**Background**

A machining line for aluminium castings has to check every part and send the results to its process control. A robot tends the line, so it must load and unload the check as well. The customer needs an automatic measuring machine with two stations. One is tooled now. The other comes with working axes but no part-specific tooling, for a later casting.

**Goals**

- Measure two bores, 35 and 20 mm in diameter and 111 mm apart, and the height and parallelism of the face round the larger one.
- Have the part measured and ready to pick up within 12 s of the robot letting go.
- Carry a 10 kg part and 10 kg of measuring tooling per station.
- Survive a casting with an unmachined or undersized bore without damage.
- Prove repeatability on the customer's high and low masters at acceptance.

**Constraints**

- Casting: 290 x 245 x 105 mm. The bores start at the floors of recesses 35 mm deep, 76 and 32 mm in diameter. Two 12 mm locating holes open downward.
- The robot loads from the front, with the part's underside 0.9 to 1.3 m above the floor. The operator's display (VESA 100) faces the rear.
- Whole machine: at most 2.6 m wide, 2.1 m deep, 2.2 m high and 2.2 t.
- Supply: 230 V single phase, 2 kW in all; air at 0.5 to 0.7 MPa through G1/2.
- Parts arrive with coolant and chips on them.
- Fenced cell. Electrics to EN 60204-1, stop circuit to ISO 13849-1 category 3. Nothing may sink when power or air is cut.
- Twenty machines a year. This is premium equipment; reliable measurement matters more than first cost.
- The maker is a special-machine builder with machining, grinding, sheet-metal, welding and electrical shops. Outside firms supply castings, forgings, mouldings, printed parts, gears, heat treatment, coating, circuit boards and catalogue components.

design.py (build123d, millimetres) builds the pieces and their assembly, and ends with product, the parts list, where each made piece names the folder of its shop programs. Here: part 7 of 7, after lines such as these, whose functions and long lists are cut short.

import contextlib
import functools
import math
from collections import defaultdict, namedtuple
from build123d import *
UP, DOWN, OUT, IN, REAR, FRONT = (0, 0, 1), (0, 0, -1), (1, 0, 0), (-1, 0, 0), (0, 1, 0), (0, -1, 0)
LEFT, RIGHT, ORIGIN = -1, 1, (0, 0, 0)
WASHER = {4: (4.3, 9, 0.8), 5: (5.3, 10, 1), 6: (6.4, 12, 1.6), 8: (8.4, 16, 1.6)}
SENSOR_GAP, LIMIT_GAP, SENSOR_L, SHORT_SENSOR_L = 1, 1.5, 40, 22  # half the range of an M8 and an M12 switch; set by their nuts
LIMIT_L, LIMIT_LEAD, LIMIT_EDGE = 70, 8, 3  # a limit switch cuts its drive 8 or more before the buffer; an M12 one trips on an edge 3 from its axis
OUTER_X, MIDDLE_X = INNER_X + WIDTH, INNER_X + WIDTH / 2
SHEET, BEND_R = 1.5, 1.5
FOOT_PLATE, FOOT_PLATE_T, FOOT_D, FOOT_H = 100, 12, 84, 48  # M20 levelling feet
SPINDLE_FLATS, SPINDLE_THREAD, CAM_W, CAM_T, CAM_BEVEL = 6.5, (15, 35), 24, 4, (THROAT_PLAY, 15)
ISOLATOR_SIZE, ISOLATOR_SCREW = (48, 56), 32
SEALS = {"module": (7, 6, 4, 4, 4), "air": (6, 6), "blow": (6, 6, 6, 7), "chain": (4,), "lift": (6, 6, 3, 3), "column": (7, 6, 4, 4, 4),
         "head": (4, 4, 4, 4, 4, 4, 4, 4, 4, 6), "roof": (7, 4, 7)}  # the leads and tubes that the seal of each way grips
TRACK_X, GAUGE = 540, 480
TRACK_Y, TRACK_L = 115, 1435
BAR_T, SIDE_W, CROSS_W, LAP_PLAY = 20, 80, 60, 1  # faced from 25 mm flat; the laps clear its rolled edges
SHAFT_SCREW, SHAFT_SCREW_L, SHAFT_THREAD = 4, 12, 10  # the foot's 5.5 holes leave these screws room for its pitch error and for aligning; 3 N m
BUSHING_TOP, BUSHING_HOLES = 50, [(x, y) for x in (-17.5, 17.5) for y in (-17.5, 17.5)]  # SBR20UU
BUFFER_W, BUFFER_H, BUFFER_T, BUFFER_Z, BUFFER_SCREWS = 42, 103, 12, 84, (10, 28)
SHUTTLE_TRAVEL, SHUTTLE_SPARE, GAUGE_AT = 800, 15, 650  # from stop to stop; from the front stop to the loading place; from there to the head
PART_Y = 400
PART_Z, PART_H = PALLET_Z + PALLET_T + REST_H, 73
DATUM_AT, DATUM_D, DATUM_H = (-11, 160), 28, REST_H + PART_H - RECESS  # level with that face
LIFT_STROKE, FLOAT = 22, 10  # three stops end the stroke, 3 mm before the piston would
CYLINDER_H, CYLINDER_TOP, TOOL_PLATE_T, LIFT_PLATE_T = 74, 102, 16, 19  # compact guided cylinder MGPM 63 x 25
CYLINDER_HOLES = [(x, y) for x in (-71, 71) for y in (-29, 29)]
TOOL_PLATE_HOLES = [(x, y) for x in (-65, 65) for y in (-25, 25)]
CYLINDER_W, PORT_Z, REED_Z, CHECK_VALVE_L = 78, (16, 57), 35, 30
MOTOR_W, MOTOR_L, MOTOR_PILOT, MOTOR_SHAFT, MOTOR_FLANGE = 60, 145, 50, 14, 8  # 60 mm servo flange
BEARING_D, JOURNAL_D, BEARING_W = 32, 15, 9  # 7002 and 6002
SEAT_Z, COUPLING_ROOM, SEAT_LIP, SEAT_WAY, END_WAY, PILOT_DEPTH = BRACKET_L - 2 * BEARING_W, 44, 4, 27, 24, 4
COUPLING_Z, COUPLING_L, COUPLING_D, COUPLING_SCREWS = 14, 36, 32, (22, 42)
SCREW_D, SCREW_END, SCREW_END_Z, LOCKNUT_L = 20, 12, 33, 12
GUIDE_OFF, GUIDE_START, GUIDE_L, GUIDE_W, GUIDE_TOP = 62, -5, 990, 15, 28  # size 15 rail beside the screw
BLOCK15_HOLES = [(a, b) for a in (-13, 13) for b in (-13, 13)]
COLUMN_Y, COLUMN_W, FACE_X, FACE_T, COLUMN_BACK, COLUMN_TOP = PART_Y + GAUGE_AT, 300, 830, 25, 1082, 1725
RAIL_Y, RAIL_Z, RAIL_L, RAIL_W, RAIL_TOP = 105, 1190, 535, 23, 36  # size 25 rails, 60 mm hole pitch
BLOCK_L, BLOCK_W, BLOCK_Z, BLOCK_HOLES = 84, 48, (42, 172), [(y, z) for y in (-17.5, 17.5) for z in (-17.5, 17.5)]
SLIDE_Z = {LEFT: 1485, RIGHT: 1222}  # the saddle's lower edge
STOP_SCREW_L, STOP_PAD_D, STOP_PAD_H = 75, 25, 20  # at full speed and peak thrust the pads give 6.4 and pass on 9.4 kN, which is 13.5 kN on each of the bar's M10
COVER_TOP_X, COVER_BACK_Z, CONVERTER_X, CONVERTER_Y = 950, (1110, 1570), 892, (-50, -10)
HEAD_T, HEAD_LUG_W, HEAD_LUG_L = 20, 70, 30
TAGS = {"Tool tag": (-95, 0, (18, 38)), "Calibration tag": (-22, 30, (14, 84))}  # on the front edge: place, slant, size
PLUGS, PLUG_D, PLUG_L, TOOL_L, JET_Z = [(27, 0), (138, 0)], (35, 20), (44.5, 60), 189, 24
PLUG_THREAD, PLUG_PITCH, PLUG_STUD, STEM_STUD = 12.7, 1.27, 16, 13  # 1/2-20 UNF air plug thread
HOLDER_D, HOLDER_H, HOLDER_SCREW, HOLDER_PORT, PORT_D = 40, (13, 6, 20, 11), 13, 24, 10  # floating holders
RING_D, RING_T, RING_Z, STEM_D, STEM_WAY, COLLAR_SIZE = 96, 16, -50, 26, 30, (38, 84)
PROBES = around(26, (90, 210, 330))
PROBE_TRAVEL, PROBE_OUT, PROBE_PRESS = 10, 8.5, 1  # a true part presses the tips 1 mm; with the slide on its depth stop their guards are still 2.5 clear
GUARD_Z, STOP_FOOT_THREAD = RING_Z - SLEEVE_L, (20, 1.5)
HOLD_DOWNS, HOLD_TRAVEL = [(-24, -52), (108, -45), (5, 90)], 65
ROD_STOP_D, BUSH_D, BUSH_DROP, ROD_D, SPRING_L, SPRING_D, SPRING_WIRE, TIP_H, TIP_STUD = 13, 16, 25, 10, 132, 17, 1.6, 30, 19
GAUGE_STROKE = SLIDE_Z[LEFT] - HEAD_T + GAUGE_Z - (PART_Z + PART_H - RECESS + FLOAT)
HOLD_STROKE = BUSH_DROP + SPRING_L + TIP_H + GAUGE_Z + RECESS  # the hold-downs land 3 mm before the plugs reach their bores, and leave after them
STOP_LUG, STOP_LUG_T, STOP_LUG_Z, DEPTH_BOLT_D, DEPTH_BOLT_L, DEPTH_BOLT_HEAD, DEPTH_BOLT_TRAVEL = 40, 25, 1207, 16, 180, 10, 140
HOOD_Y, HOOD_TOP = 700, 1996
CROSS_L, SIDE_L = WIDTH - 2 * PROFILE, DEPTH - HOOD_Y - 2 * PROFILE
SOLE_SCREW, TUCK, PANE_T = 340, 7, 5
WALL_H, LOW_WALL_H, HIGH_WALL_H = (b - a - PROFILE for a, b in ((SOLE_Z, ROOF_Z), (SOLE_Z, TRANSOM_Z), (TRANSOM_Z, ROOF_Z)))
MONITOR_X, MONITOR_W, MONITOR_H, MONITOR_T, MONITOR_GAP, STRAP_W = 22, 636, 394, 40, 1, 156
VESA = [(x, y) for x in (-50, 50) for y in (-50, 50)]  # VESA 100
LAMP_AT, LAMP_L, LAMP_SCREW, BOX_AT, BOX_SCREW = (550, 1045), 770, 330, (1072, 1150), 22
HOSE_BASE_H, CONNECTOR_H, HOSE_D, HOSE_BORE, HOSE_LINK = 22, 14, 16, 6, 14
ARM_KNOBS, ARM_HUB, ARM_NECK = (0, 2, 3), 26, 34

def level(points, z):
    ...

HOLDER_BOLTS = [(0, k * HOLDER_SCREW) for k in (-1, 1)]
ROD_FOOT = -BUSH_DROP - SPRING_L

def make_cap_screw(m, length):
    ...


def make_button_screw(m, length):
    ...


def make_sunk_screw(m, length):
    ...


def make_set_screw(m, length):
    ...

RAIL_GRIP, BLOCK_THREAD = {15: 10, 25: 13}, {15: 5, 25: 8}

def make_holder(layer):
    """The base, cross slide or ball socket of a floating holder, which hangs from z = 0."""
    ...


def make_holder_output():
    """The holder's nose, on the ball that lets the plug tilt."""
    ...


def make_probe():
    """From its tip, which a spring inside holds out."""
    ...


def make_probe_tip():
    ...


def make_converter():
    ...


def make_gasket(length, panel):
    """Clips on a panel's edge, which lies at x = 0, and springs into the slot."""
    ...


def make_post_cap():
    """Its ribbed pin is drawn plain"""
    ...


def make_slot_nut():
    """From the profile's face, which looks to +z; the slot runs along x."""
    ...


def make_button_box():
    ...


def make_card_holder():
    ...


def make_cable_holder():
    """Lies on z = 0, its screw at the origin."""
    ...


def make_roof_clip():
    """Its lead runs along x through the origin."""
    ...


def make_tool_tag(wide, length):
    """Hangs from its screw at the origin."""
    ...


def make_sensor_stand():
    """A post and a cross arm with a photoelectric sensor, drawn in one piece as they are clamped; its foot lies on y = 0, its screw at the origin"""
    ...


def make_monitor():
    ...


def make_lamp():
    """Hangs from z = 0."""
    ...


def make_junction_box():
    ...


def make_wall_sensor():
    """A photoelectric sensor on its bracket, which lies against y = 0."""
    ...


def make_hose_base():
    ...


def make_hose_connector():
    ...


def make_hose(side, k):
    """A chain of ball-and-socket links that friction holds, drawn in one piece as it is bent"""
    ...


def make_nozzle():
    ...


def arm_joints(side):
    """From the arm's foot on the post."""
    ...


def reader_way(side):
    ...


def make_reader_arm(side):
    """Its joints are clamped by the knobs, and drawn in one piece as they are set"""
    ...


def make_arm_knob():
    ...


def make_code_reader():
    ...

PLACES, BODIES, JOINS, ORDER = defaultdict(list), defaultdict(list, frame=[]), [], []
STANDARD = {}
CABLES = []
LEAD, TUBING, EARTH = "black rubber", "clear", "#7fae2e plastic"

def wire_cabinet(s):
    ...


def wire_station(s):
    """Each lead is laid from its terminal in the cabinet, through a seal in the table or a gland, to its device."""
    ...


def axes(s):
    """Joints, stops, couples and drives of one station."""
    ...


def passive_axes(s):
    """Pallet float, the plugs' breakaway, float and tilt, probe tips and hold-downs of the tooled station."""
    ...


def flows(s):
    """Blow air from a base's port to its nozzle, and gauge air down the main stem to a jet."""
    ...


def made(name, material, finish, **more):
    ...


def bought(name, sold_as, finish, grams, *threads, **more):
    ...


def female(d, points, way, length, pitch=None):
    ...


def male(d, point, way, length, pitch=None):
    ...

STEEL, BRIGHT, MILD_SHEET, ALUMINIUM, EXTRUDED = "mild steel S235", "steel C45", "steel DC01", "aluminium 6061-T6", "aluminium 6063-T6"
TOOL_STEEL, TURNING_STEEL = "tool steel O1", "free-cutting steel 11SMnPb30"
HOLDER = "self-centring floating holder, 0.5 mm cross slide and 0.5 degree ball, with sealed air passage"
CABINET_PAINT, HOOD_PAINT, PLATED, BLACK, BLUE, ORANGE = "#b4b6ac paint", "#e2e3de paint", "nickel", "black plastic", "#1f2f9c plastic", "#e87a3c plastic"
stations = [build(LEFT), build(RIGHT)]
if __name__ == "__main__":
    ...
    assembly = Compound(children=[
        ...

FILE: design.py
        *[place * make_holder(0) for place in PLACES["Holder base"]],  # Holder base
        *[place * make_holder(1) for place in PLACES["Holder slide"]],  # Holder slide
        *[place * make_holder(2) for place in PLACES["Holder socket"]],  # Holder socket
        *[place * make_holder_output() for place in PLACES["Holder output"]],  # Holder output
        *[place * make_probe() for place in PLACES["Height probe"]],  # Height probe
        *[place * make_probe_tip() for place in PLACES["Probe tip"]],  # Probe tip
        *[place * make_converter() for place in PLACES["Air gauge converter"]],  # Air gauge converter
        *[place * make_gasket(WALL_H - 8, SHEET) for place in PLACES["Tall gasket"]],  # Tall gasket
        *[place * make_gasket(LOW_WALL_H - 8, SHEET) for place in PLACES["Low gasket"]],  # Low gasket
        *[place * make_gasket(HIGH_WALL_H - 8, SHEET) for place in PLACES["High gasket"]],  # High gasket
        *[place * make_gasket(CROSS_L - 8, SHEET) for place in PLACES["Cross gasket"]],  # Cross gasket
        *[place * make_gasket(SIDE_L - 8, SHEET) for place in PLACES["Side gasket"]],  # Side gasket
        *[place * make_gasket(WALL_H - 12, PANE_T) for place in PLACES["Pane gasket"]],  # Pane gasket
        *[place * make_gasket(2 * SOLE_SCREW - 40, PANE_T) for place in PLACES["Pane sole gasket"]],  # Pane sole gasket
        *[place * make_post_cap() for place in PLACES["Post cap"]],  # Post cap
        *[place * make_slot_nut() for place in PLACES["Slot nut"]],  # Slot nut
        *[place * make_button_box() for place in PLACES["Stop button"]],  # Stop button
        *[place * make_monitor() for place in PLACES["Monitor"]],  # Monitor
        *[place * make_lamp() for place in PLACES["Lamp"]],  # Lamp
        *[place * make_junction_box() for place in PLACES["Junction box"]],  # Junction box
        *[place * make_wall_sensor() for place in PLACES["Wall sensor"]],  # Wall sensor
        *[place * make_sensor_stand() for place in PLACES["Sensor stand"]],  # Sensor stand
        *[place * make_card_holder() for place in PLACES["Card holder"]],  # Card holder
        *[place * make_cable_holder() for place in PLACES["Cable holder"]],  # Cable holder
        *[place * make_tool_tag(*TAGS["Tool tag"][2]) for place in PLACES["Tool tag"]],  # Tool tag
        *[place * make_tool_tag(*TAGS["Calibration tag"][2]) for place in PLACES["Calibration tag"]],  # Calibration tag
        *[place * make_roof_clip() for place in PLACES["Roof clip"]],  # Roof clip
        *[place * make_hose_base() for place in PLACES["Hose base"]],  # Hose base
        *[place * make_hose_connector() for place in PLACES["Hose connector"]],  # Hose connector
        *[place * make_nozzle() for place in PLACES["Nozzle"]],  # Nozzle
        *[place * make_hose(LEFT, 0) for place in PLACES["Hose left A"]],  # Hose left A
        *[place * make_hose(LEFT, 1) for place in PLACES["Hose left B"]],  # Hose left B
        *[place * make_hose(LEFT, 2) for place in PLACES["Hose left C"]],  # Hose left C
        *[place * make_hose(LEFT, 3) for place in PLACES["Hose left D"]],  # Hose left D
        *[place * make_hose(LEFT, 4) for place in PLACES["Hose left E"]],  # Hose left E
        *[place * make_reader_arm(LEFT) for place in PLACES["Reader arm left"]],  # Reader arm left
        *[place * make_hose(RIGHT, 0) for place in PLACES["Hose right A"]],  # Hose right A
        *[place * make_hose(RIGHT, 1) for place in PLACES["Hose right B"]],  # Hose right B
        *[place * make_hose(RIGHT, 2) for place in PLACES["Hose right C"]],  # Hose right C
        *[place * make_hose(RIGHT, 3) for place in PLACES["Hose right D"]],  # Hose right D
        *[place * make_hose(RIGHT, 4) for place in PLACES["Hose right E"]],  # Hose right E
        *[place * make_reader_arm(RIGHT) for place in PLACES["Reader arm right"]],  # Reader arm right
        *[place * make_arm_knob() for place in PLACES["Arm knob"]],  # Arm knob
        *[place * make_code_reader() for place in PLACES["Code reader"]],  # Code reader
        *[place * make_sunk_screw(6, 20) for place in PLACES["Sunk screw M6x20"]],  # Sunk screw M6x20
        *[place * make_sunk_screw(10, 30) for place in PLACES["Sunk screw M10x30"]],  # Sunk screw M10x30
        *[place * make_set_screw(4, 4) for place in PLACES["Set screw M4x4"]],  # Set screw M4x4
        *[place * make_set_screw(4, 8) for place in PLACES["Set screw M4x8"]],  # Set screw M4x8
        *[place * make_set_screw(5, 10) for place in PLACES["Set screw M5x10"]],  # Set screw M5x10
        *[place * make_set_screw(8, 10) for place in PLACES["Set screw M8x10"]],  # Set screw M8x10
        *[place * make_cap_screw(3, 6) for place in PLACES["Cap screw M3x6"]],  # Cap screw M3x6
        *[place * make_cap_screw(4, 8) for place in PLACES["Cap screw M4x8"]],  # Cap screw M4x8
        *[place * make_cap_screw(4, 16) for place in PLACES["Cap screw M4x16"]],  # Cap screw M4x16
        *[place * make_cap_screw(4, 30) for place in PLACES["Cap screw M4x30"]],  # Cap screw M4x30
        *[place * make_cap_screw(5, 12) for place in PLACES["Cap screw M5x12"]],  # Cap screw M5x12
        *[place * make_cap_screw(5, 16) for place in PLACES["Cap screw M5x16"]],  # Cap screw M5x16

        *[place * make_cap_screw(5, 18) for place in PLACES["Cap screw M5x18"]],  # Cap screw M5x18
        *[place * make_cap_screw(5, 20) for place in PLACES["Cap screw M5x20"]],  # Cap screw M5x20
        *[place * make_cap_screw(5, 25) for place in PLACES["Cap screw M5x25"]],  # Cap screw M5x25
        *[place * make_cap_screw(5, 30) for place in PLACES["Cap screw M5x30"]],  # Cap screw M5x30
        *[place * make_cap_screw(5, 70) for place in PLACES["Cap screw M5x70"]],  # Cap screw M5x70
        *[place * make_cap_screw(6, 16) for place in PLACES["Cap screw M6x16"]],  # Cap screw M6x16
        *[place * make_cap_screw(6, 20) for place in PLACES["Cap screw M6x20"]],  # Cap screw M6x20
        *[place * make_cap_screw(6, 25) for place in PLACES["Cap screw M6x25"]],  # Cap screw M6x25
        *[place * make_cap_screw(6, 30) for place in PLACES["Cap screw M6x30"]],  # Cap screw M6x30
        *[place * make_cap_screw(6, 40) for place in PLACES["Cap screw M6x40"]],  # Cap screw M6x40
        *[place * make_cap_screw(6, 45) for place in PLACES["Cap screw M6x45"]],  # Cap screw M6x45
        *[place * make_cap_screw(6, 55) for place in PLACES["Cap screw M6x55"]],  # Cap screw M6x55
        *[place * make_cap_screw(8, 16) for place in PLACES["Cap screw M8x16"]],  # Cap screw M8x16
        *[place * make_cap_screw(8, 25) for place in PLACES["Cap screw M8x25"]],  # Cap screw M8x25
        *[place * make_cap_screw(8, 30) for place in PLACES["Cap screw M8x30"]],  # Cap screw M8x30
        *[place * make_cap_screw(8, 35) for place in PLACES["Cap screw M8x35"]],  # Cap screw M8x35
        *[place * make_cap_screw(8, 55) for place in PLACES["Cap screw M8x55"]],  # Cap screw M8x55
        *[place * make_cap_screw(10, 20) for place in PLACES["Cap screw M10x20"]],  # Cap screw M10x20
        *[place * make_cap_screw(10, 25) for place in PLACES["Cap screw M10x25"]],  # Cap screw M10x25
        *[place * make_cap_screw(10, 35) for place in PLACES["Cap screw M10x35"]],  # Cap screw M10x35
        *[place * make_cap_screw(12, 40) for place in PLACES["Cap screw M12x40"]],  # Cap screw M12x40
        *[place * make_button_screw(4, 6) for place in PLACES["Button screw M4x6"]],  # Button screw M4x6
        *[place * make_button_screw(4, 8) for place in PLACES["Button screw M4x8"]],  # Button screw M4x8
        *[place * make_button_screw(4, 10) for place in PLACES["Button screw M4x10"]],  # Button screw M4x10
        *[place * make_button_screw(4, 14) for place in PLACES["Button screw M4x14"]],  # Button screw M4x14
        *[place * make_button_screw(4, 16) for place in PLACES["Button screw M4x16"]],  # Button screw M4x16
        *[place * make_button_screw(5, 6) for place in PLACES["Button screw M5x6"]],  # Button screw M5x6
        *[place * make_button_screw(5, 8) for place in PLACES["Button screw M5x8"]],  # Button screw M5x8
        *[place * make_button_screw(5, 10) for place in PLACES["Button screw M5x10"]],  # Button screw M5x10
        *[place * make_button_screw(6, 12) for place in PLACES["Button screw M6x12"]],  # Button screw M6x12
        *[place * make_button_screw(8, 20) for place in PLACES["Button screw M8x20"]],  # Button screw M8x20
        *[place * make_button_screw(8, 40) for place in PLACES["Button screw M8x40"]],  # Button screw M8x40
    ])

    parts = [*[axes(s) for s in stations], passive_axes(stations[0])]
    for s in stations:
        wire_cabinet(s)
        wire_station(s)
    pressed = {**{f"hold-down {k + 1}": HOLD_STROKE for k in range(len(HOLD_DOWNS))}, **{f"probe tip {k + 1}": PROBE_PRESS for k in range(len(PROBES) + 1)}}
    product = {
        "name": "Twin-station gauging machine for robot loading",
        "yearly": 20,
        "pieces": {
            **made("Foot plate", STEEL, CABINET_PAINT, threads=female(20, [ORIGIN], UP, FOOT_PLATE_T)),
            **made("Front leg", STEEL, CABINET_PAINT),
            **made("Leg", STEEL, CABINET_PAINT),
            **made("Cross sill", STEEL, CABINET_PAINT),
            **made("Cross top rail", STEEL, CABINET_PAINT),
            **made("Short sill", STEEL, CABINET_PAINT),
            **made("Short top rail", STEEL, CABINET_PAINT),
            **made("Short floor", STEEL, CABINET_PAINT),
            **made("Short side sheet", MILD_SHEET, CABINET_PAINT),
            **made("Button side sheet", MILD_SHEET, CABINET_PAINT),
            **made("Long sill", STEEL, CABINET_PAINT),
            **made("Long top rail", STEEL, CABINET_PAINT),
            **made("Long floor", STEEL, CABINET_PAINT),
            **made("Long side sheet", MILD_SHEET, CABINET_PAINT),
            **made("Mullion", STEEL, CABINET_PAINT),
            **made("Table bearer", STEEL, CABINET_PAINT),
            **made("Panel post", STEEL, CABINET_PAINT),
            **made("Leg cap", STEEL, CABINET_PAINT),
            **made("Stop frame", STEEL, CABINET_PAINT),
            **made("Table pad", STEEL, CABINET_PAINT),
            **made("Anchor bracket", STEEL, CABINET_PAINT),
            **made("Rear sheet", MILD_SHEET, CABINET_PAINT),
            **made("Hatch", MILD_SHEET, CABINET_PAINT),
            **made("Front panel", MILD_SHEET, CABINET_PAINT),
            **made("Latch cam", STEEL, "zinc steel"),
            **made("Backplate", "galvanised steel DX51D", "zinc steel"),
            **made("Probe board", "FR4", "green plastic"),
            **made("Front table left", STEEL, PLATED),
            **made("Rear table left", STEEL, PLATED),
            **made("Side rail left", STEEL, PLATED),
            **made("Module body left", EXTRUDED, "aluminium"),
            **made("Slider left", ALUMINIUM, "aluminium"),
            **made("Front table right", STEEL, PLATED),
            **made("Rear table right", STEEL, PLATED),
            **made("Side rail right", STEEL, PLATED),
            **made("Module body right", EXTRUDED, "aluminium"),
            **made("Slider right", ALUMINIUM, "aluminium"),
            **made("Post", STEEL, PLATED),
            **made("Post foot", TURNING_STEEL, "blackened steel"),
            **made("Cross member", STEEL, PLATED),
            **made("Buffer block", STEEL, PLATED),
            **made("Sensor post", ALUMINIUM, "aluminium"),
            **made("Corner block", STEEL, PLATED),
            **made("Carrier", STEEL, "blackened steel"),
            **made("Pallet", STEEL, PLATED),
            **made("Pallet seat", TOOL_STEEL, "steel"),
            **made("Part rest", TOOL_STEEL, "steel"),
            **made("Datum post", TOOL_STEEL, "steel"),
            **made("Locating pin", TOOL_STEEL, "steel"),
            **made("Diamond pin", TOOL_STEEL, "steel"),
            **made("Tall guide block", ALUMINIUM, "#1747a6 paint"),
            **made("Short guide block", ALUMINIUM, "#1747a6 paint"),
            **made("Fixture block", STEEL, PLATED),
            **made("Lift plate", STEEL, "blackened steel"),
            **made("Lift pillar", BRIGHT, "steel"),
            **made("Lift stop", BRIGHT, "blackened steel"),
            **made("Lift stop cap", BRIGHT, "blackened steel"),
            **made("Motor bracket", ALUMINIUM, "aluminium"),
            **made("Bearing cap", STEEL, "blackened steel"),
            **made("End block", ALUMINIUM, "aluminium"),
            **made("Nut housing", ALUMINIUM, "aluminium"),
            **made("Slider shim", STEEL, "blackened steel"),
            **made("Tongue shim", STEEL, "blackened steel"),
            **made("Module cap", ALUMINIUM, "aluminium"),
            **made("Module cover", "aluminium 5052-H32", "aluminium"),
            **made("Module strip", "aluminium 5052-H32", "aluminium"),
            **made("Lip clamp", EXTRUDED, "aluminium"),
            **made("Driver arm", STEEL, PLATED),
            **made("Stand base", STEEL, PLATED),
            **made("Stand upright", STEEL, PLATED),
            **made("Stand gusset", STEEL, PLATED),
            **made("Column base", STEEL, PLATED),
            **made("Column deck", STEEL, PLATED),
            **made("Column face", STEEL, PLATED),
            **made("Column side", STEEL, PLATED),
            **made("Inner rib", STEEL, PLATED),
            **made("Outer rib", STEEL, PLATED),
            **made("Pedestal web", STEEL, PLATED),
            **made("Column cover", "stainless steel 304", "stainless steel"),
            **made("Top stop bar", STEEL, PLATED),
            **made("Low stop bar", STEEL, PLATED),
            **made("Drive tongue", ALUMINIUM, "aluminium"),
            **made("Saddle", ALUMINIUM, "aluminium"),
            **made("Tooled saddle", ALUMINIUM, "aluminium"),
            **made("Stop arm", ALUMINIUM, "aluminium"),
            **made("Stop lug", STEEL, PLATED, threads=female(DEPTH_BOLT_D, [ORIGIN], UP, STOP_LUG_T)),
            **made("Switch rail", STEEL, PLATED),
            **made("Line bracket", STEEL, PLATED),
            **made("Loop bracket", STEEL, PLATED),
            **made("Clamp stand", ALUMINIUM, "aluminium"),
            **made("Chain bracket", MILD_SHEET, "black paint"),
            **made("Cheek", ALUMINIUM, "aluminium"),
            **made("Head plate", ALUMINIUM, "aluminium", threads=female(STOP_FOOT_THREAD[0], level([DATUM_AT], 0), UP, HEAD_T, STOP_FOOT_THREAD[1])),
            **made("Main breakaway plate", ALUMINIUM, "aluminium"),
            **made("Slim breakaway plate", ALUMINIUM, "aluminium"),
            **made("Breakaway post", "stainless steel 303", "stainless steel"),
            **made("Breakaway spring", "spring steel", "blackened steel"),
            **made("Probe ring", ALUMINIUM, "black anodised aluminium", threads=female(12, level(PROBES, 0), UP, RING_T, 1)),
            **made("Stem collar", ALUMINIUM, "aluminium"),
            **made("Main stem", BRIGHT, "steel", threads=male(PLUG_THREAD, ORIGIN, UP, STEM_STUD, PLUG_PITCH) + female(PLUG_THREAD, [(0, 0, PLUG_L[0] - TOOL_L)], UP, PLUG_STUD + 3, PLUG_PITCH)),
            **made("Slim stem", BRIGHT, "steel", threads=male(PLUG_THREAD, ORIGIN, UP, STEM_STUD, PLUG_PITCH) + female(PLUG_THREAD, [(0, 0, PLUG_L[1] - TOOL_L)], UP, PLUG_STUD + 3, PLUG_PITCH)),
            **made("Main plug", "case-hardening steel 16MnCr5", "steel", threads=male(PLUG_THREAD, ORIGIN, UP, PLUG_STUD, PLUG_PITCH)),
            **made("Slim plug", "case-hardening steel 16MnCr5", "steel", threads=male(PLUG_THREAD, ORIGIN, UP, PLUG_STUD, PLUG_PITCH)),
            **made("Probe sleeve", TURNING_STEEL, PLATED, threads=male(12, ORIGIN, UP, RING_T, 1)),
            **made("Stop foot", BRIGHT, "blackened steel", threads=male(STOP_FOOT_THREAD[0], ORIGIN, UP, HEAD_T, STOP_FOOT_THREAD[1])),
            **made("Probe collet", "phosphor bronze", "bronze"),
            **made("Hold-down bush", "phosphor bronze", "bronze"),
            **made("Hold-down rod", "alloy steel 42CrMo4", "steel", threads=male(8, (0, 0, ROD_FOOT), DOWN, TIP_STUD) + male(8, (0, 0, HEAD_T), UP, 13)),
            **made("Hold-down spring", "spring steel", "blackened steel"),
            **made("Hold-down tip", "acetal (POM)", "dark grey plastic", threads=female(8, [ORIGIN], DOWN, TIP_STUD + 3)),
            **made("Corner post", EXTRUDED, "aluminium"),
            **made("Transom post", EXTRUDED, "aluminium"),
            **made("Side sole rail", EXTRUDED, "aluminium"),
            **made("Rear sole rail", EXTRUDED, "aluminium"),
            **made("Cross rail", EXTRUDED, "aluminium"),
            **made("Side top rail", EXTRUDED, "aluminium"),
            **made("Wide leaf", MILD_SHEET, HOOD_PAINT),
            **made("Rear leaf", MILD_SHEET, HOOD_PAINT),
            **made("Low leaf", MILD_SHEET, HOOD_PAINT),
            **made("Narrow leaf", MILD_SHEET, HOOD_PAINT),
            **made("Tall upright", MILD_SHEET, HOOD_PAINT),
            **made("Low upright", MILD_SHEET, HOOD_PAINT),
            **made("Monitor wall", MILD_SHEET, HOOD_PAINT),
            **made("Monitor strap", MILD_SHEET, HOOD_PAINT),
            **made("Roof", MILD_SHEET, HOOD_PAINT),
            **made("Pane", "PC", "clear"),
            **bought("Levelling foot", "levelling foot M20, 84 mm", "#22262c plastic", 750, male(20, (0, 0, FOOT_H + 14), UP, 103)),
            "Foot nut": {"bought": "ISO4032 M20"},
            "Latch nut": {"bought": "ISO4035 M16"},
            "Gland nut": {"bought": "ISO4035 M12x1.5"},
            "Switch nut": {"bought": "ISO4035 M8x1"},
            "Limit switch nut": {"bought": "ISO4035 M12x1"},
            "Inlet nut": {"bought": "ISO4035 M20x1.5"},
            "Lap nut": {"bought": "ISO4032 M10"},
            "Stop nut": {"bought": "ISO4032 M8"},
            "Panel button": {"bought": "FOOT 10x3"},
            **bought("Panel seal", "self-adhesive hollow door seal 16 x 21, oil-resistant", "black rubber", 130, material="rubber NBR"),
            **bought("Table seal", "self-adhesive closed-cell foam strip 20 x 18, oil-resistant", "black rubber", 280, material="foam NBR"),
            **bought("Sheet seal", "self-adhesive closed-cell foam strip 20 x 15, oil-resistant", "black rubber", 20, material="foam NBR"),
            **bought("Vent filter", "snap-in cabinet filter with louvre and mat, IP54, for a 124 mm cut-out", "light grey plastic", 130),
            "Grip nut": {"bought": "ISO4035 M8x1"},
            "Clinch nut": {"bought": "CLINCH M5"},
            "Earth stud": {"bought": "STUD M5x12"},
            "Earth nut": {"bought": "ISO7040 M5"},
            "Washer M5": {"bought": "ISO7089 M5"},
            "Washer M6": {"bought": "ISO7089 M6"},
            "Washer M8": {"bought": "ISO7089 M8"},
            "Hold-down nut": {"bought": "ISO7040 M8"},
            "Leaf nut": {"bought": "ISO4032 M5"},
            "Button nut": {"bought": "ISO4032 M6"},
            "Guide pin": {"bought": "ISO2338 10x20"},
            "Column dowel": {"bought": "ISO2338 10x40"},
            **bought("Diamond dowel", "diamond locating dowel 10 x 40, hardened", "steel", 21),
            "Lift dowel": {"bought": "ISO2338 5x16"},
            "Cheek dowel": {"bought": "ISO2338 6x24"},
            "Stop arm dowel": {"bought": "ISO2338 8x30"},
            "Depth bolt": {"bought": "ISO4017 M16x180"},
            "Depth nut": {"bought": "ISO4032 M16"},
            **bought("Line clamp", "half of a multi-line cable clamp with soft insert, nine ways of 4 mm and one of 6", BLACK, 13),
            **bought("Cage bush", "wrapped plain bush 10 x 12 x 20, PTFE lined", "bronze", 5),
            "Standoff": {"bought": "STANDOFF M3x10"},
            "Cable gland": {"bought": "GLAND M12"},
            **bought("Latch", "flush quarter-turn latch with detent and adjustable grip, M16 barrel", "#a9a9b0 paint", 95, male(16, ORIGIN, UP, 14)),
            **bought("Latch spindle", "flush quarter-turn latch with detent and adjustable grip, M16 barrel", "#a9a9b0 paint", 15, male(8, (0, 0, SPINDLE_THREAD[0]), UP, SPINDLE_THREAD[1] - SPINDLE_THREAD[0], 1)),
            **bought("Air inlet", "bulkhead union G1/2", "brass", 70, male(20, ORIGIN, DOWN, 20, 1.5), female(20.955, [(0, 0, 20)], DOWN, 14, 1.814)),
            **bought("Isolator", "panel isolator switch 230 V 16 A with lockable handle", "red plastic", 190, female(4, [(k * ISOLATOR_SCREW, 0, 0) for k in (-1, 1)], UP, 8)),
            **bought("Mounting rail", "DIN rail 35 x 7.5", "zinc steel", 140),
            **bought("Breaker", "two-pole circuit breaker 230 V C10", "white plastic", 220),
            **bought("Mains filter", "mains filter 230 V 10 A", "steel", 300),
            **bought("Contactor", "contactor 230 V 12 A with mirror contact, 24 V coil", "grey plastic", 350),
            **bought("Safety relay", "configurable safety relay 24 V, two-channel inputs, monitored reset, eight safe outputs", "yellow plastic", 260),
            **bought("Power supply", "power supply 230 V to 24 V 10 A", "aluminium", 1000),
            **bought("Terminal block", "fused terminal block 24 V 10 A", "grey plastic", 160),
            **bought("Earth bar", "rail-mounted earth terminals, sixteen ways", EARTH, 270),
            **bought("Controller", "programmable controller 24 V with analogue inputs and fieldbus", "dark grey plastic", 500),
            **bought("Gauging computer", "rail-mounted computer 24 V 25 W", BLACK, 800),
            **bought("Servo drive", "servo drive 230 V 400 W, 8.4 A peak, with brake output and two-channel safe torque off", BLACK, 1000),
            **bought("Valve manifold", "manifold with three solenoid valves 24 V, silencers and a five-way blow outlet", "aluminium", 650),
            **bought("Air unit", "air filter and regulator G1/2 with lockable shut-off valve and 24 V pressure switch", "aluminium", 900, female(20.955, [(50, 0, 28)], IN, 14, 1.814), female(20.955, [(-50, 0, 28)], OUT, 14, 1.814)),
            **bought("Dump valve", "safety dump valve G1/2 with soft start and silencer, two channels 24 V 3 W", "aluminium", 520, male(20.955, ORIGIN, DOWN, 12, 1.814)),
            **bought("Check valve", "pilot-operated check valve G1/4 with throttle", "brass", 55, male(13.16, ORIGIN, DOWN, 9, 1.337)),
            **bought("Earth lug", "ring terminal M5 for the earth wire", "tin", 2),
            **bought("Grommet", "multi-hole cable seal 25 mm, IP65, holes 7 6", "black rubber", 10, material="rubber NBR"),
            **{name: entry for way, leads in SEALS.items() for name, entry in
               bought(f"{way.capitalize()} seal", f"multi-hole cable seal 25 mm, IP65, holes {' '.join(map(str, leads))}", "black rubber", 10, material="rubber NBR").items()},
            **bought("Blind seal", "blind cable seal 25 mm, IP65", "black rubber", 15, material="rubber NBR"),
            **bought("Slot lip", "polyurethane sealing strip 36 x 1, cut to length", "black rubber", 40, material="TPU"),
            **bought("Mating slot lip", "polyurethane sealing strip 36 x 1, cut to length", "black rubber", 40, material="TPU"),
            "Lip stud": {"bought": "STUD M4x12"},
            "Lip nut": {"bought": "ISO10511 M4"},
            **bought("Edge trim", "push-in edge trim for a cable opening", "black rubber", 20, material="rubber"),
            **bought("Chain clip", "P-clip 18 mm", "zinc steel", 8),
            **bought("Driver bush", "rubber-metal bush 8 x 20 x 16", "blackened steel", 18),
            **bought("Supported shaft", "SBR20 linear guide: supported shaft with open ball bushings", "chrome", 4900, female(6, [(0, 0, BUFFER_SCREWS[1] - BAR_T)], REAR, 14), female(6, [(0, TRACK_L, BUFFER_SCREWS[1] - BAR_T)], FRONT, 14)),
            **bought("Shaft screw", "socket cap screw M4x12, 8.8, with captive washer (ISO 10644)", "zinc steel", 2.3, male(SHAFT_SCREW, ORIGIN, DOWN, SHAFT_SCREW_L - WASHER[SHAFT_SCREW][2])),
            **bought("Ball bushing", "SBR20 linear guide: supported shaft with open ball bushings", "aluminium", 200, female(6, level(BUSHING_HOLES, BUSHING_TOP), DOWN, 12)),
            **bought("Buffer", "polyurethane buffer 28 x 40, M8", "#ecebc8 plastic", 31, female(8, [ORIGIN], UP, 14)),
            **bought("Rubber stop", "rubber stop 20 x 15, M6", "black rubber", 12, male(6, ORIGIN, DOWN, 12)),
            **bought("Buffer screw", "stop screw M8 x 75 with polyurethane buffer 25 x 20", "#ecebc8 plastic", 48, male(8, ORIGIN, UP, STOP_SCREW_L)),
            **bought("Stop ring", "polyurethane stop ring 22 x 34 x 20", "yellow plastic", 13),
            **bought("Proximity switch", "inductive proximity switch M8 x 40, 24 V, 2 mm on all metals", "steel", 15, male(8, ORIGIN, DOWN, SENSOR_L, 1)),
            **bought("Module switch", "inductive proximity switch M8 x 22, 24 V, 2 mm on all metals", BLACK, 10, male(8, ORIGIN, DOWN, SHORT_SENSOR_L, 1)),
            **bought("Crash switch", "inductive proximity switch M8 x 22, shielded, 24 V, 2 mm on all metals", BLACK, 10, male(8, ORIGIN, DOWN, SHORT_SENSOR_L, 1)),
            **bought("Limit switch", "inductive limit switch M12 x 70, 24 V, 3 mm on all metals", "steel", 35, male(12, ORIGIN, DOWN, LIMIT_L, 1)),
            **bought("Lift cylinder", "guided air cylinder 63 x 25 with reed switches", "aluminium", 2100, female(10, level(CYLINDER_HOLES, 0), UP, 22), female(13.16, [(0, -CYLINDER_W / 2, z) for z in PORT_Z], REAR, 12, 1.337)),
            **bought("Lift rods", "guided air cylinder 63 x 25 with reed switches", "blackened steel", 2100, female(10, level(TOOL_PLATE_HOLES, CYLINDER_TOP), DOWN, TOOL_PLATE_T)),
            **bought("Casting", "customer's aluminium casting, the part that is gauged", "#c9cacc paint", 7000, prop=True),
            **bought("Motor", "servo motor 230 V 400 W 1.27 N m, 24 V brake, 17-bit absolute encoder", BLACK, 1720),
            **bought("Motor shaft", "servo motor 230 V 400 W 1.27 N m, 24 V brake, 17-bit absolute encoder", "steel", 80),
            **bought("Coupling", "bellows coupling 32 x 36, bores 14 and 12", "aluminium", 60, female(5, [(MOTOR_SHAFT / 2, 0, COUPLING_SCREWS[0])], OUT, 9), female(5, [(SCREW_END / 2, 0, COUPLING_SCREWS[1])], OUT, 10)),
            **bought("Shuttle screw", "ball screw 20 x 10 with flanged nut and machined ends", "steel", 2200, male(JOURNAL_D, (0, 0, SEAT_Z), DOWN, LOCKNUT_L + 2, 1)),
            **bought("Shuttle nut", "ball screw 20 x 10 with flanged nut and machined ends", "steel", 350),
            **bought("Slide screw", "ball screw 20 x 5 with flanged nut and machined ends", "steel", 1050, male(JOURNAL_D, (0, 0, SEAT_Z), DOWN, LOCKNUT_L + 2, 1)),
            **bought("Slide nut", "ball screw 20 x 5 with flanged nut and machined ends", "steel", 350),
            **bought("Locknut", "self-locking bearing nut M15 x 1, 22 across flats", "blackened steel", 21, female(JOURNAL_D, [ORIGIN], UP, LOCKNUT_L, 1)),
            **bought("Thrust bearing outer", "angular-contact ball bearing 7002, sealed, of a pair matched for light preload", "steel", 20),
            **bought("Thrust bearing inner", "angular-contact ball bearing 7002, sealed, of a pair matched for light preload", "steel", 10),
            "End bearing outer": {"bought": "BEARING 6002"},
            "End bearing inner": {"bought": "BEARING 6002"},
            **bought("Circlip", "circlip DIN 471, 15 x 1, spring steel", "blackened steel", 0.7, flexible=True),
            **bought("Module rail", "linear guide, size 15 profile rail with sealed blocks", "steel", 1300),
            **bought("Module block", "linear guide, size 15 profile rail with sealed blocks", "blackened steel", 180, female(4, [(x, GUIDE_TOP, z) for x, z in BLOCK15_HOLES], FRONT, BLOCK_THREAD[15])),
            **bought("Slide rail", "linear guide, size 25 profile rail with sealed blocks", "steel", 1720),
            **bought("Slide block", "linear guide, size 25 profile rail with sealed blocks", "blackened steel", 480, female(6, [(x, RAIL_TOP, z) for x, z in BLOCK_HOLES], FRONT, BLOCK_THREAD[25])),
            **bought("Holder base", HOLDER, "blackened steel", 120, female(5, level(HOLDER_BOLTS, 0), DOWN, 12)),
            **bought("Holder slide", HOLDER, "steel", 55),
            **bought("Holder socket", HOLDER, "blackened steel", 150),
            **bought("Holder output", HOLDER, "steel", 120, female(PLUG_THREAD, [(0, 0, -sum(HOLDER_H))], UP, STEM_STUD + 1, PLUG_PITCH)),
            **bought("Height probe", "spring-loaded inductive pencil probe 8 mm, 2 mm range and 8 mm overtravel, 24 V, 0 to 10 V output", "steel", 20),
            **bought("Probe tip", "spring-loaded inductive pencil probe 8 mm, 2 mm range and 8 mm overtravel, 24 V, 0 to 10 V output", "steel", 2.5),
            **bought("Air gauge converter", "two-channel air gauge converter 24 V with precision regulator", "#2f6fb8 plastic", 380, female(4, [(0, k * (CONVERTER_Y[1] - CONVERTER_Y[0]) / 2, 0) for k in (-1, 1)], UP, 9)),
            **bought("Tall gasket", "clip-on panel gasket for 8 mm slots, tall length", "light grey plastic", 80, material="rubber"),
            **bought("Low gasket", "clip-on panel gasket for 8 mm slots, low length", "light grey plastic", 45, material="rubber"),
            **bought("High gasket", "clip-on panel gasket for 8 mm slots, high length", "light grey plastic", 35, material="rubber"),
            **bought("Cross gasket", "clip-on panel gasket for 8 mm slots, cross length", "light grey plastic", 70, material="rubber"),
            **bought("Side gasket", "clip-on panel gasket for 8 mm slots, side length", "light grey plastic", 60, material="rubber"),
            **bought("Pane gasket", "clip-on panel gasket for 8 mm slots, pane length", "light grey plastic", 70, material="rubber"),
            **bought("Pane sole gasket", "clip-on panel gasket for 8 mm slots, pane sole length", "light grey plastic", 40, material="rubber"),
            **bought("Post cap", "end cap for 40 mm profile", "grey plastic", 7),
            **bought("Slot nut", "slot nut M6 for 8 mm slots", "zinc steel", 14, female(6, [(0, 0, -1)], DOWN, 9.5)),
            **bought("Stop button", "emergency stop button in a box, two channels", "red plastic", 190),
            **bought("Monitor", "28 inch monitor 24 V 35 W", "#4a525a plastic", 4200, female(4, level(VESA, MONITOR_T), DOWN, 10)),
            **bought("Lamp", "LED tube lamp 24 V 14 W", "white plastic", 450, female(5, [(k * LAMP_SCREW, 0, 0) for k in (-1, 1)], DOWN, 10)),
            **bought("Junction box", "junction box with terminals 24 V", "grey plastic", 130, female(5, [(0, k * BOX_SCREW, 0) for k in (-1, 1)], DOWN, 10)),
            **bought("Wall sensor", "photoelectric sensor 24 V with bracket", "#5f83a8 plastic", 120),
            **bought("Sensor stand", "photoelectric sensor 24 V on a clamp stand", "black anodised aluminium", 160),
            **bought("Card holder", "self-adhesive card pocket 60 x 95", "white plastic", 25),
            **bought("Cable holder", "screw-on cable holder", BLACK, 6),
            **bought("Tool tag", "blank tool tag 18 x 38", "stainless steel", 5),
            **bought("Calibration tag", "blank tool tag 14 x 84", "stainless steel", 9),
            **bought("Roof clip", "self-adhesive cable clip 7 mm", "white plastic", 2),
            **bought("Hose base", "hose base G1/4 with push-in port and M8 stud", "aluminium", 50, male(8, ORIGIN, DOWN, 14), female(13.16, [(0, 0, HOSE_BASE_H)], DOWN, 10, 1.337)),
            **bought("Hose connector", "segmented blow hose G1/4 with nozzle", ORANGE, 4, male(13.16, ORIGIN, DOWN, 8, 1.337)),
            **bought("Nozzle", "segmented blow hose G1/4 with nozzle", ORANGE, 3),
            **bought("Hose left A", "segmented blow hose G1/4 with nozzle", BLUE, 55),
            **bought("Hose left B", "segmented blow hose G1/4 with nozzle", BLUE, 55),
            **bought("Hose left C", "segmented blow hose G1/4 with nozzle", BLUE, 55),
            **bought("Hose left D", "segmented blow hose G1/4 with nozzle", BLUE, 55),
            **bought("Hose left E", "segmented blow hose G1/4 with nozzle", BLUE, 55),
            **bought("Reader arm left", "jointed holding arm with locking knobs", "black paint", 520, male(6, arm_joints(LEFT)[-1] + reader_way(LEFT) * ARM_NECK, reader_way(LEFT), 8)),
            **bought("Hose right A", "segmented blow hose G1/4 with nozzle", BLUE, 55),
            **bought("Hose right B", "segmented blow hose G1/4 with nozzle", BLUE, 55),
            **bought("Hose right C", "segmented blow hose G1/4 with nozzle", BLUE, 55),
            **bought("Hose right D", "segmented blow hose G1/4 with nozzle", BLUE, 55),
            **bought("Hose right E", "segmented blow hose G1/4 with nozzle", BLUE, 55),
            **bought("Reader arm right", "jointed holding arm with locking knobs", "black paint", 520, male(6, arm_joints(RIGHT)[-1] + reader_way(RIGHT) * ARM_NECK, reader_way(RIGHT), 8)),
            **bought("Arm knob", "jointed holding arm with locking knobs", "#c8323c plastic", 15),
            **bought("Code reader", "code reader 24 V 3 W", BLACK, 140, female(6, [ORIGIN], UP, 10)),
            **{name: {"bought": standard} for name, standard in STANDARD.items()}},
        "bodies": BODIES,
        "joins": JOINS,
        # Pairs of round dowels are reamed through both pieces, screwed together and aligned.
        "tolerances": {"together": [["Saddle", "Cheek"], ["Tooled saddle", "Cheek"], ["Head plate", "Cheek"], ["Stop arm", "Tooled saddle"]]},
        **{key: [item for part in parts for item in part.get(key, [])] for key in ("joints", "stops", "couples", "followers", "springs", "bends", "drives")},
        "tools": [{"on": "Head plate-1", "at": [PLUGS[0][0] - TRACK_X, COLUMN_Y, SLIDE_Z[LEFT] - HEAD_T], "payload_kg": 10},
                  {"on": "Pallet-1", "at": [-TRACK_X, PART_Y, PART_Z], "payload_kg": 10},
                  {"on": "Saddle-1", "at": [TRACK_X, COLUMN_Y, SLIDE_Z[RIGHT]], "payload_kg": 10}],
        "cables": CABLES,
        "order": ORDER,
        "carries": [{"on": ["Pallet-1"], "newtons": 100}],
        "show": [{"move": {"left shuttle": GAUGE_AT, "right shuttle": GAUGE_AT, "right slide": 260}, "seconds": 2.4},
                 {"move": {"left lift": LIFT_STROKE, "right lift": LIFT_STROKE}, "seconds": 0.5},
                 {"move": {"left slide": HOLD_STROKE - GAUGE_STROKE, "right slide": 170}, "seconds": 0.5},
                 {"move": {"left slide": -GAUGE_STROKE, **pressed, "right slide": 115}, "seconds": 1.15},
                 {"light": True, "seconds": 0.3},
                 {"move": {"left slide": HOLD_STROKE - GAUGE_STROKE, **dict.fromkeys(pressed, 0), "right slide": 170}, "seconds": 0.4},
                 {"move": {"left slide": 0, "right slide": 260, "left lift": 0, "right lift": 0}, "seconds": 0.5},
                 {"move": {"left shuttle": 0, "right shuttle": 0, "right slide": 0}, "seconds": 2.4}],
        "spec": {"size": [2 * OUTER_X, None, HOOD_TOP + 4], "grams": 1900000, "volts": 230, "watts": 2000,
                 "mates": [["Air unit-1", "G1/2"], ["Monitor strap-1", "VESA 100"]], "flows": flows(stations[0])},
    }
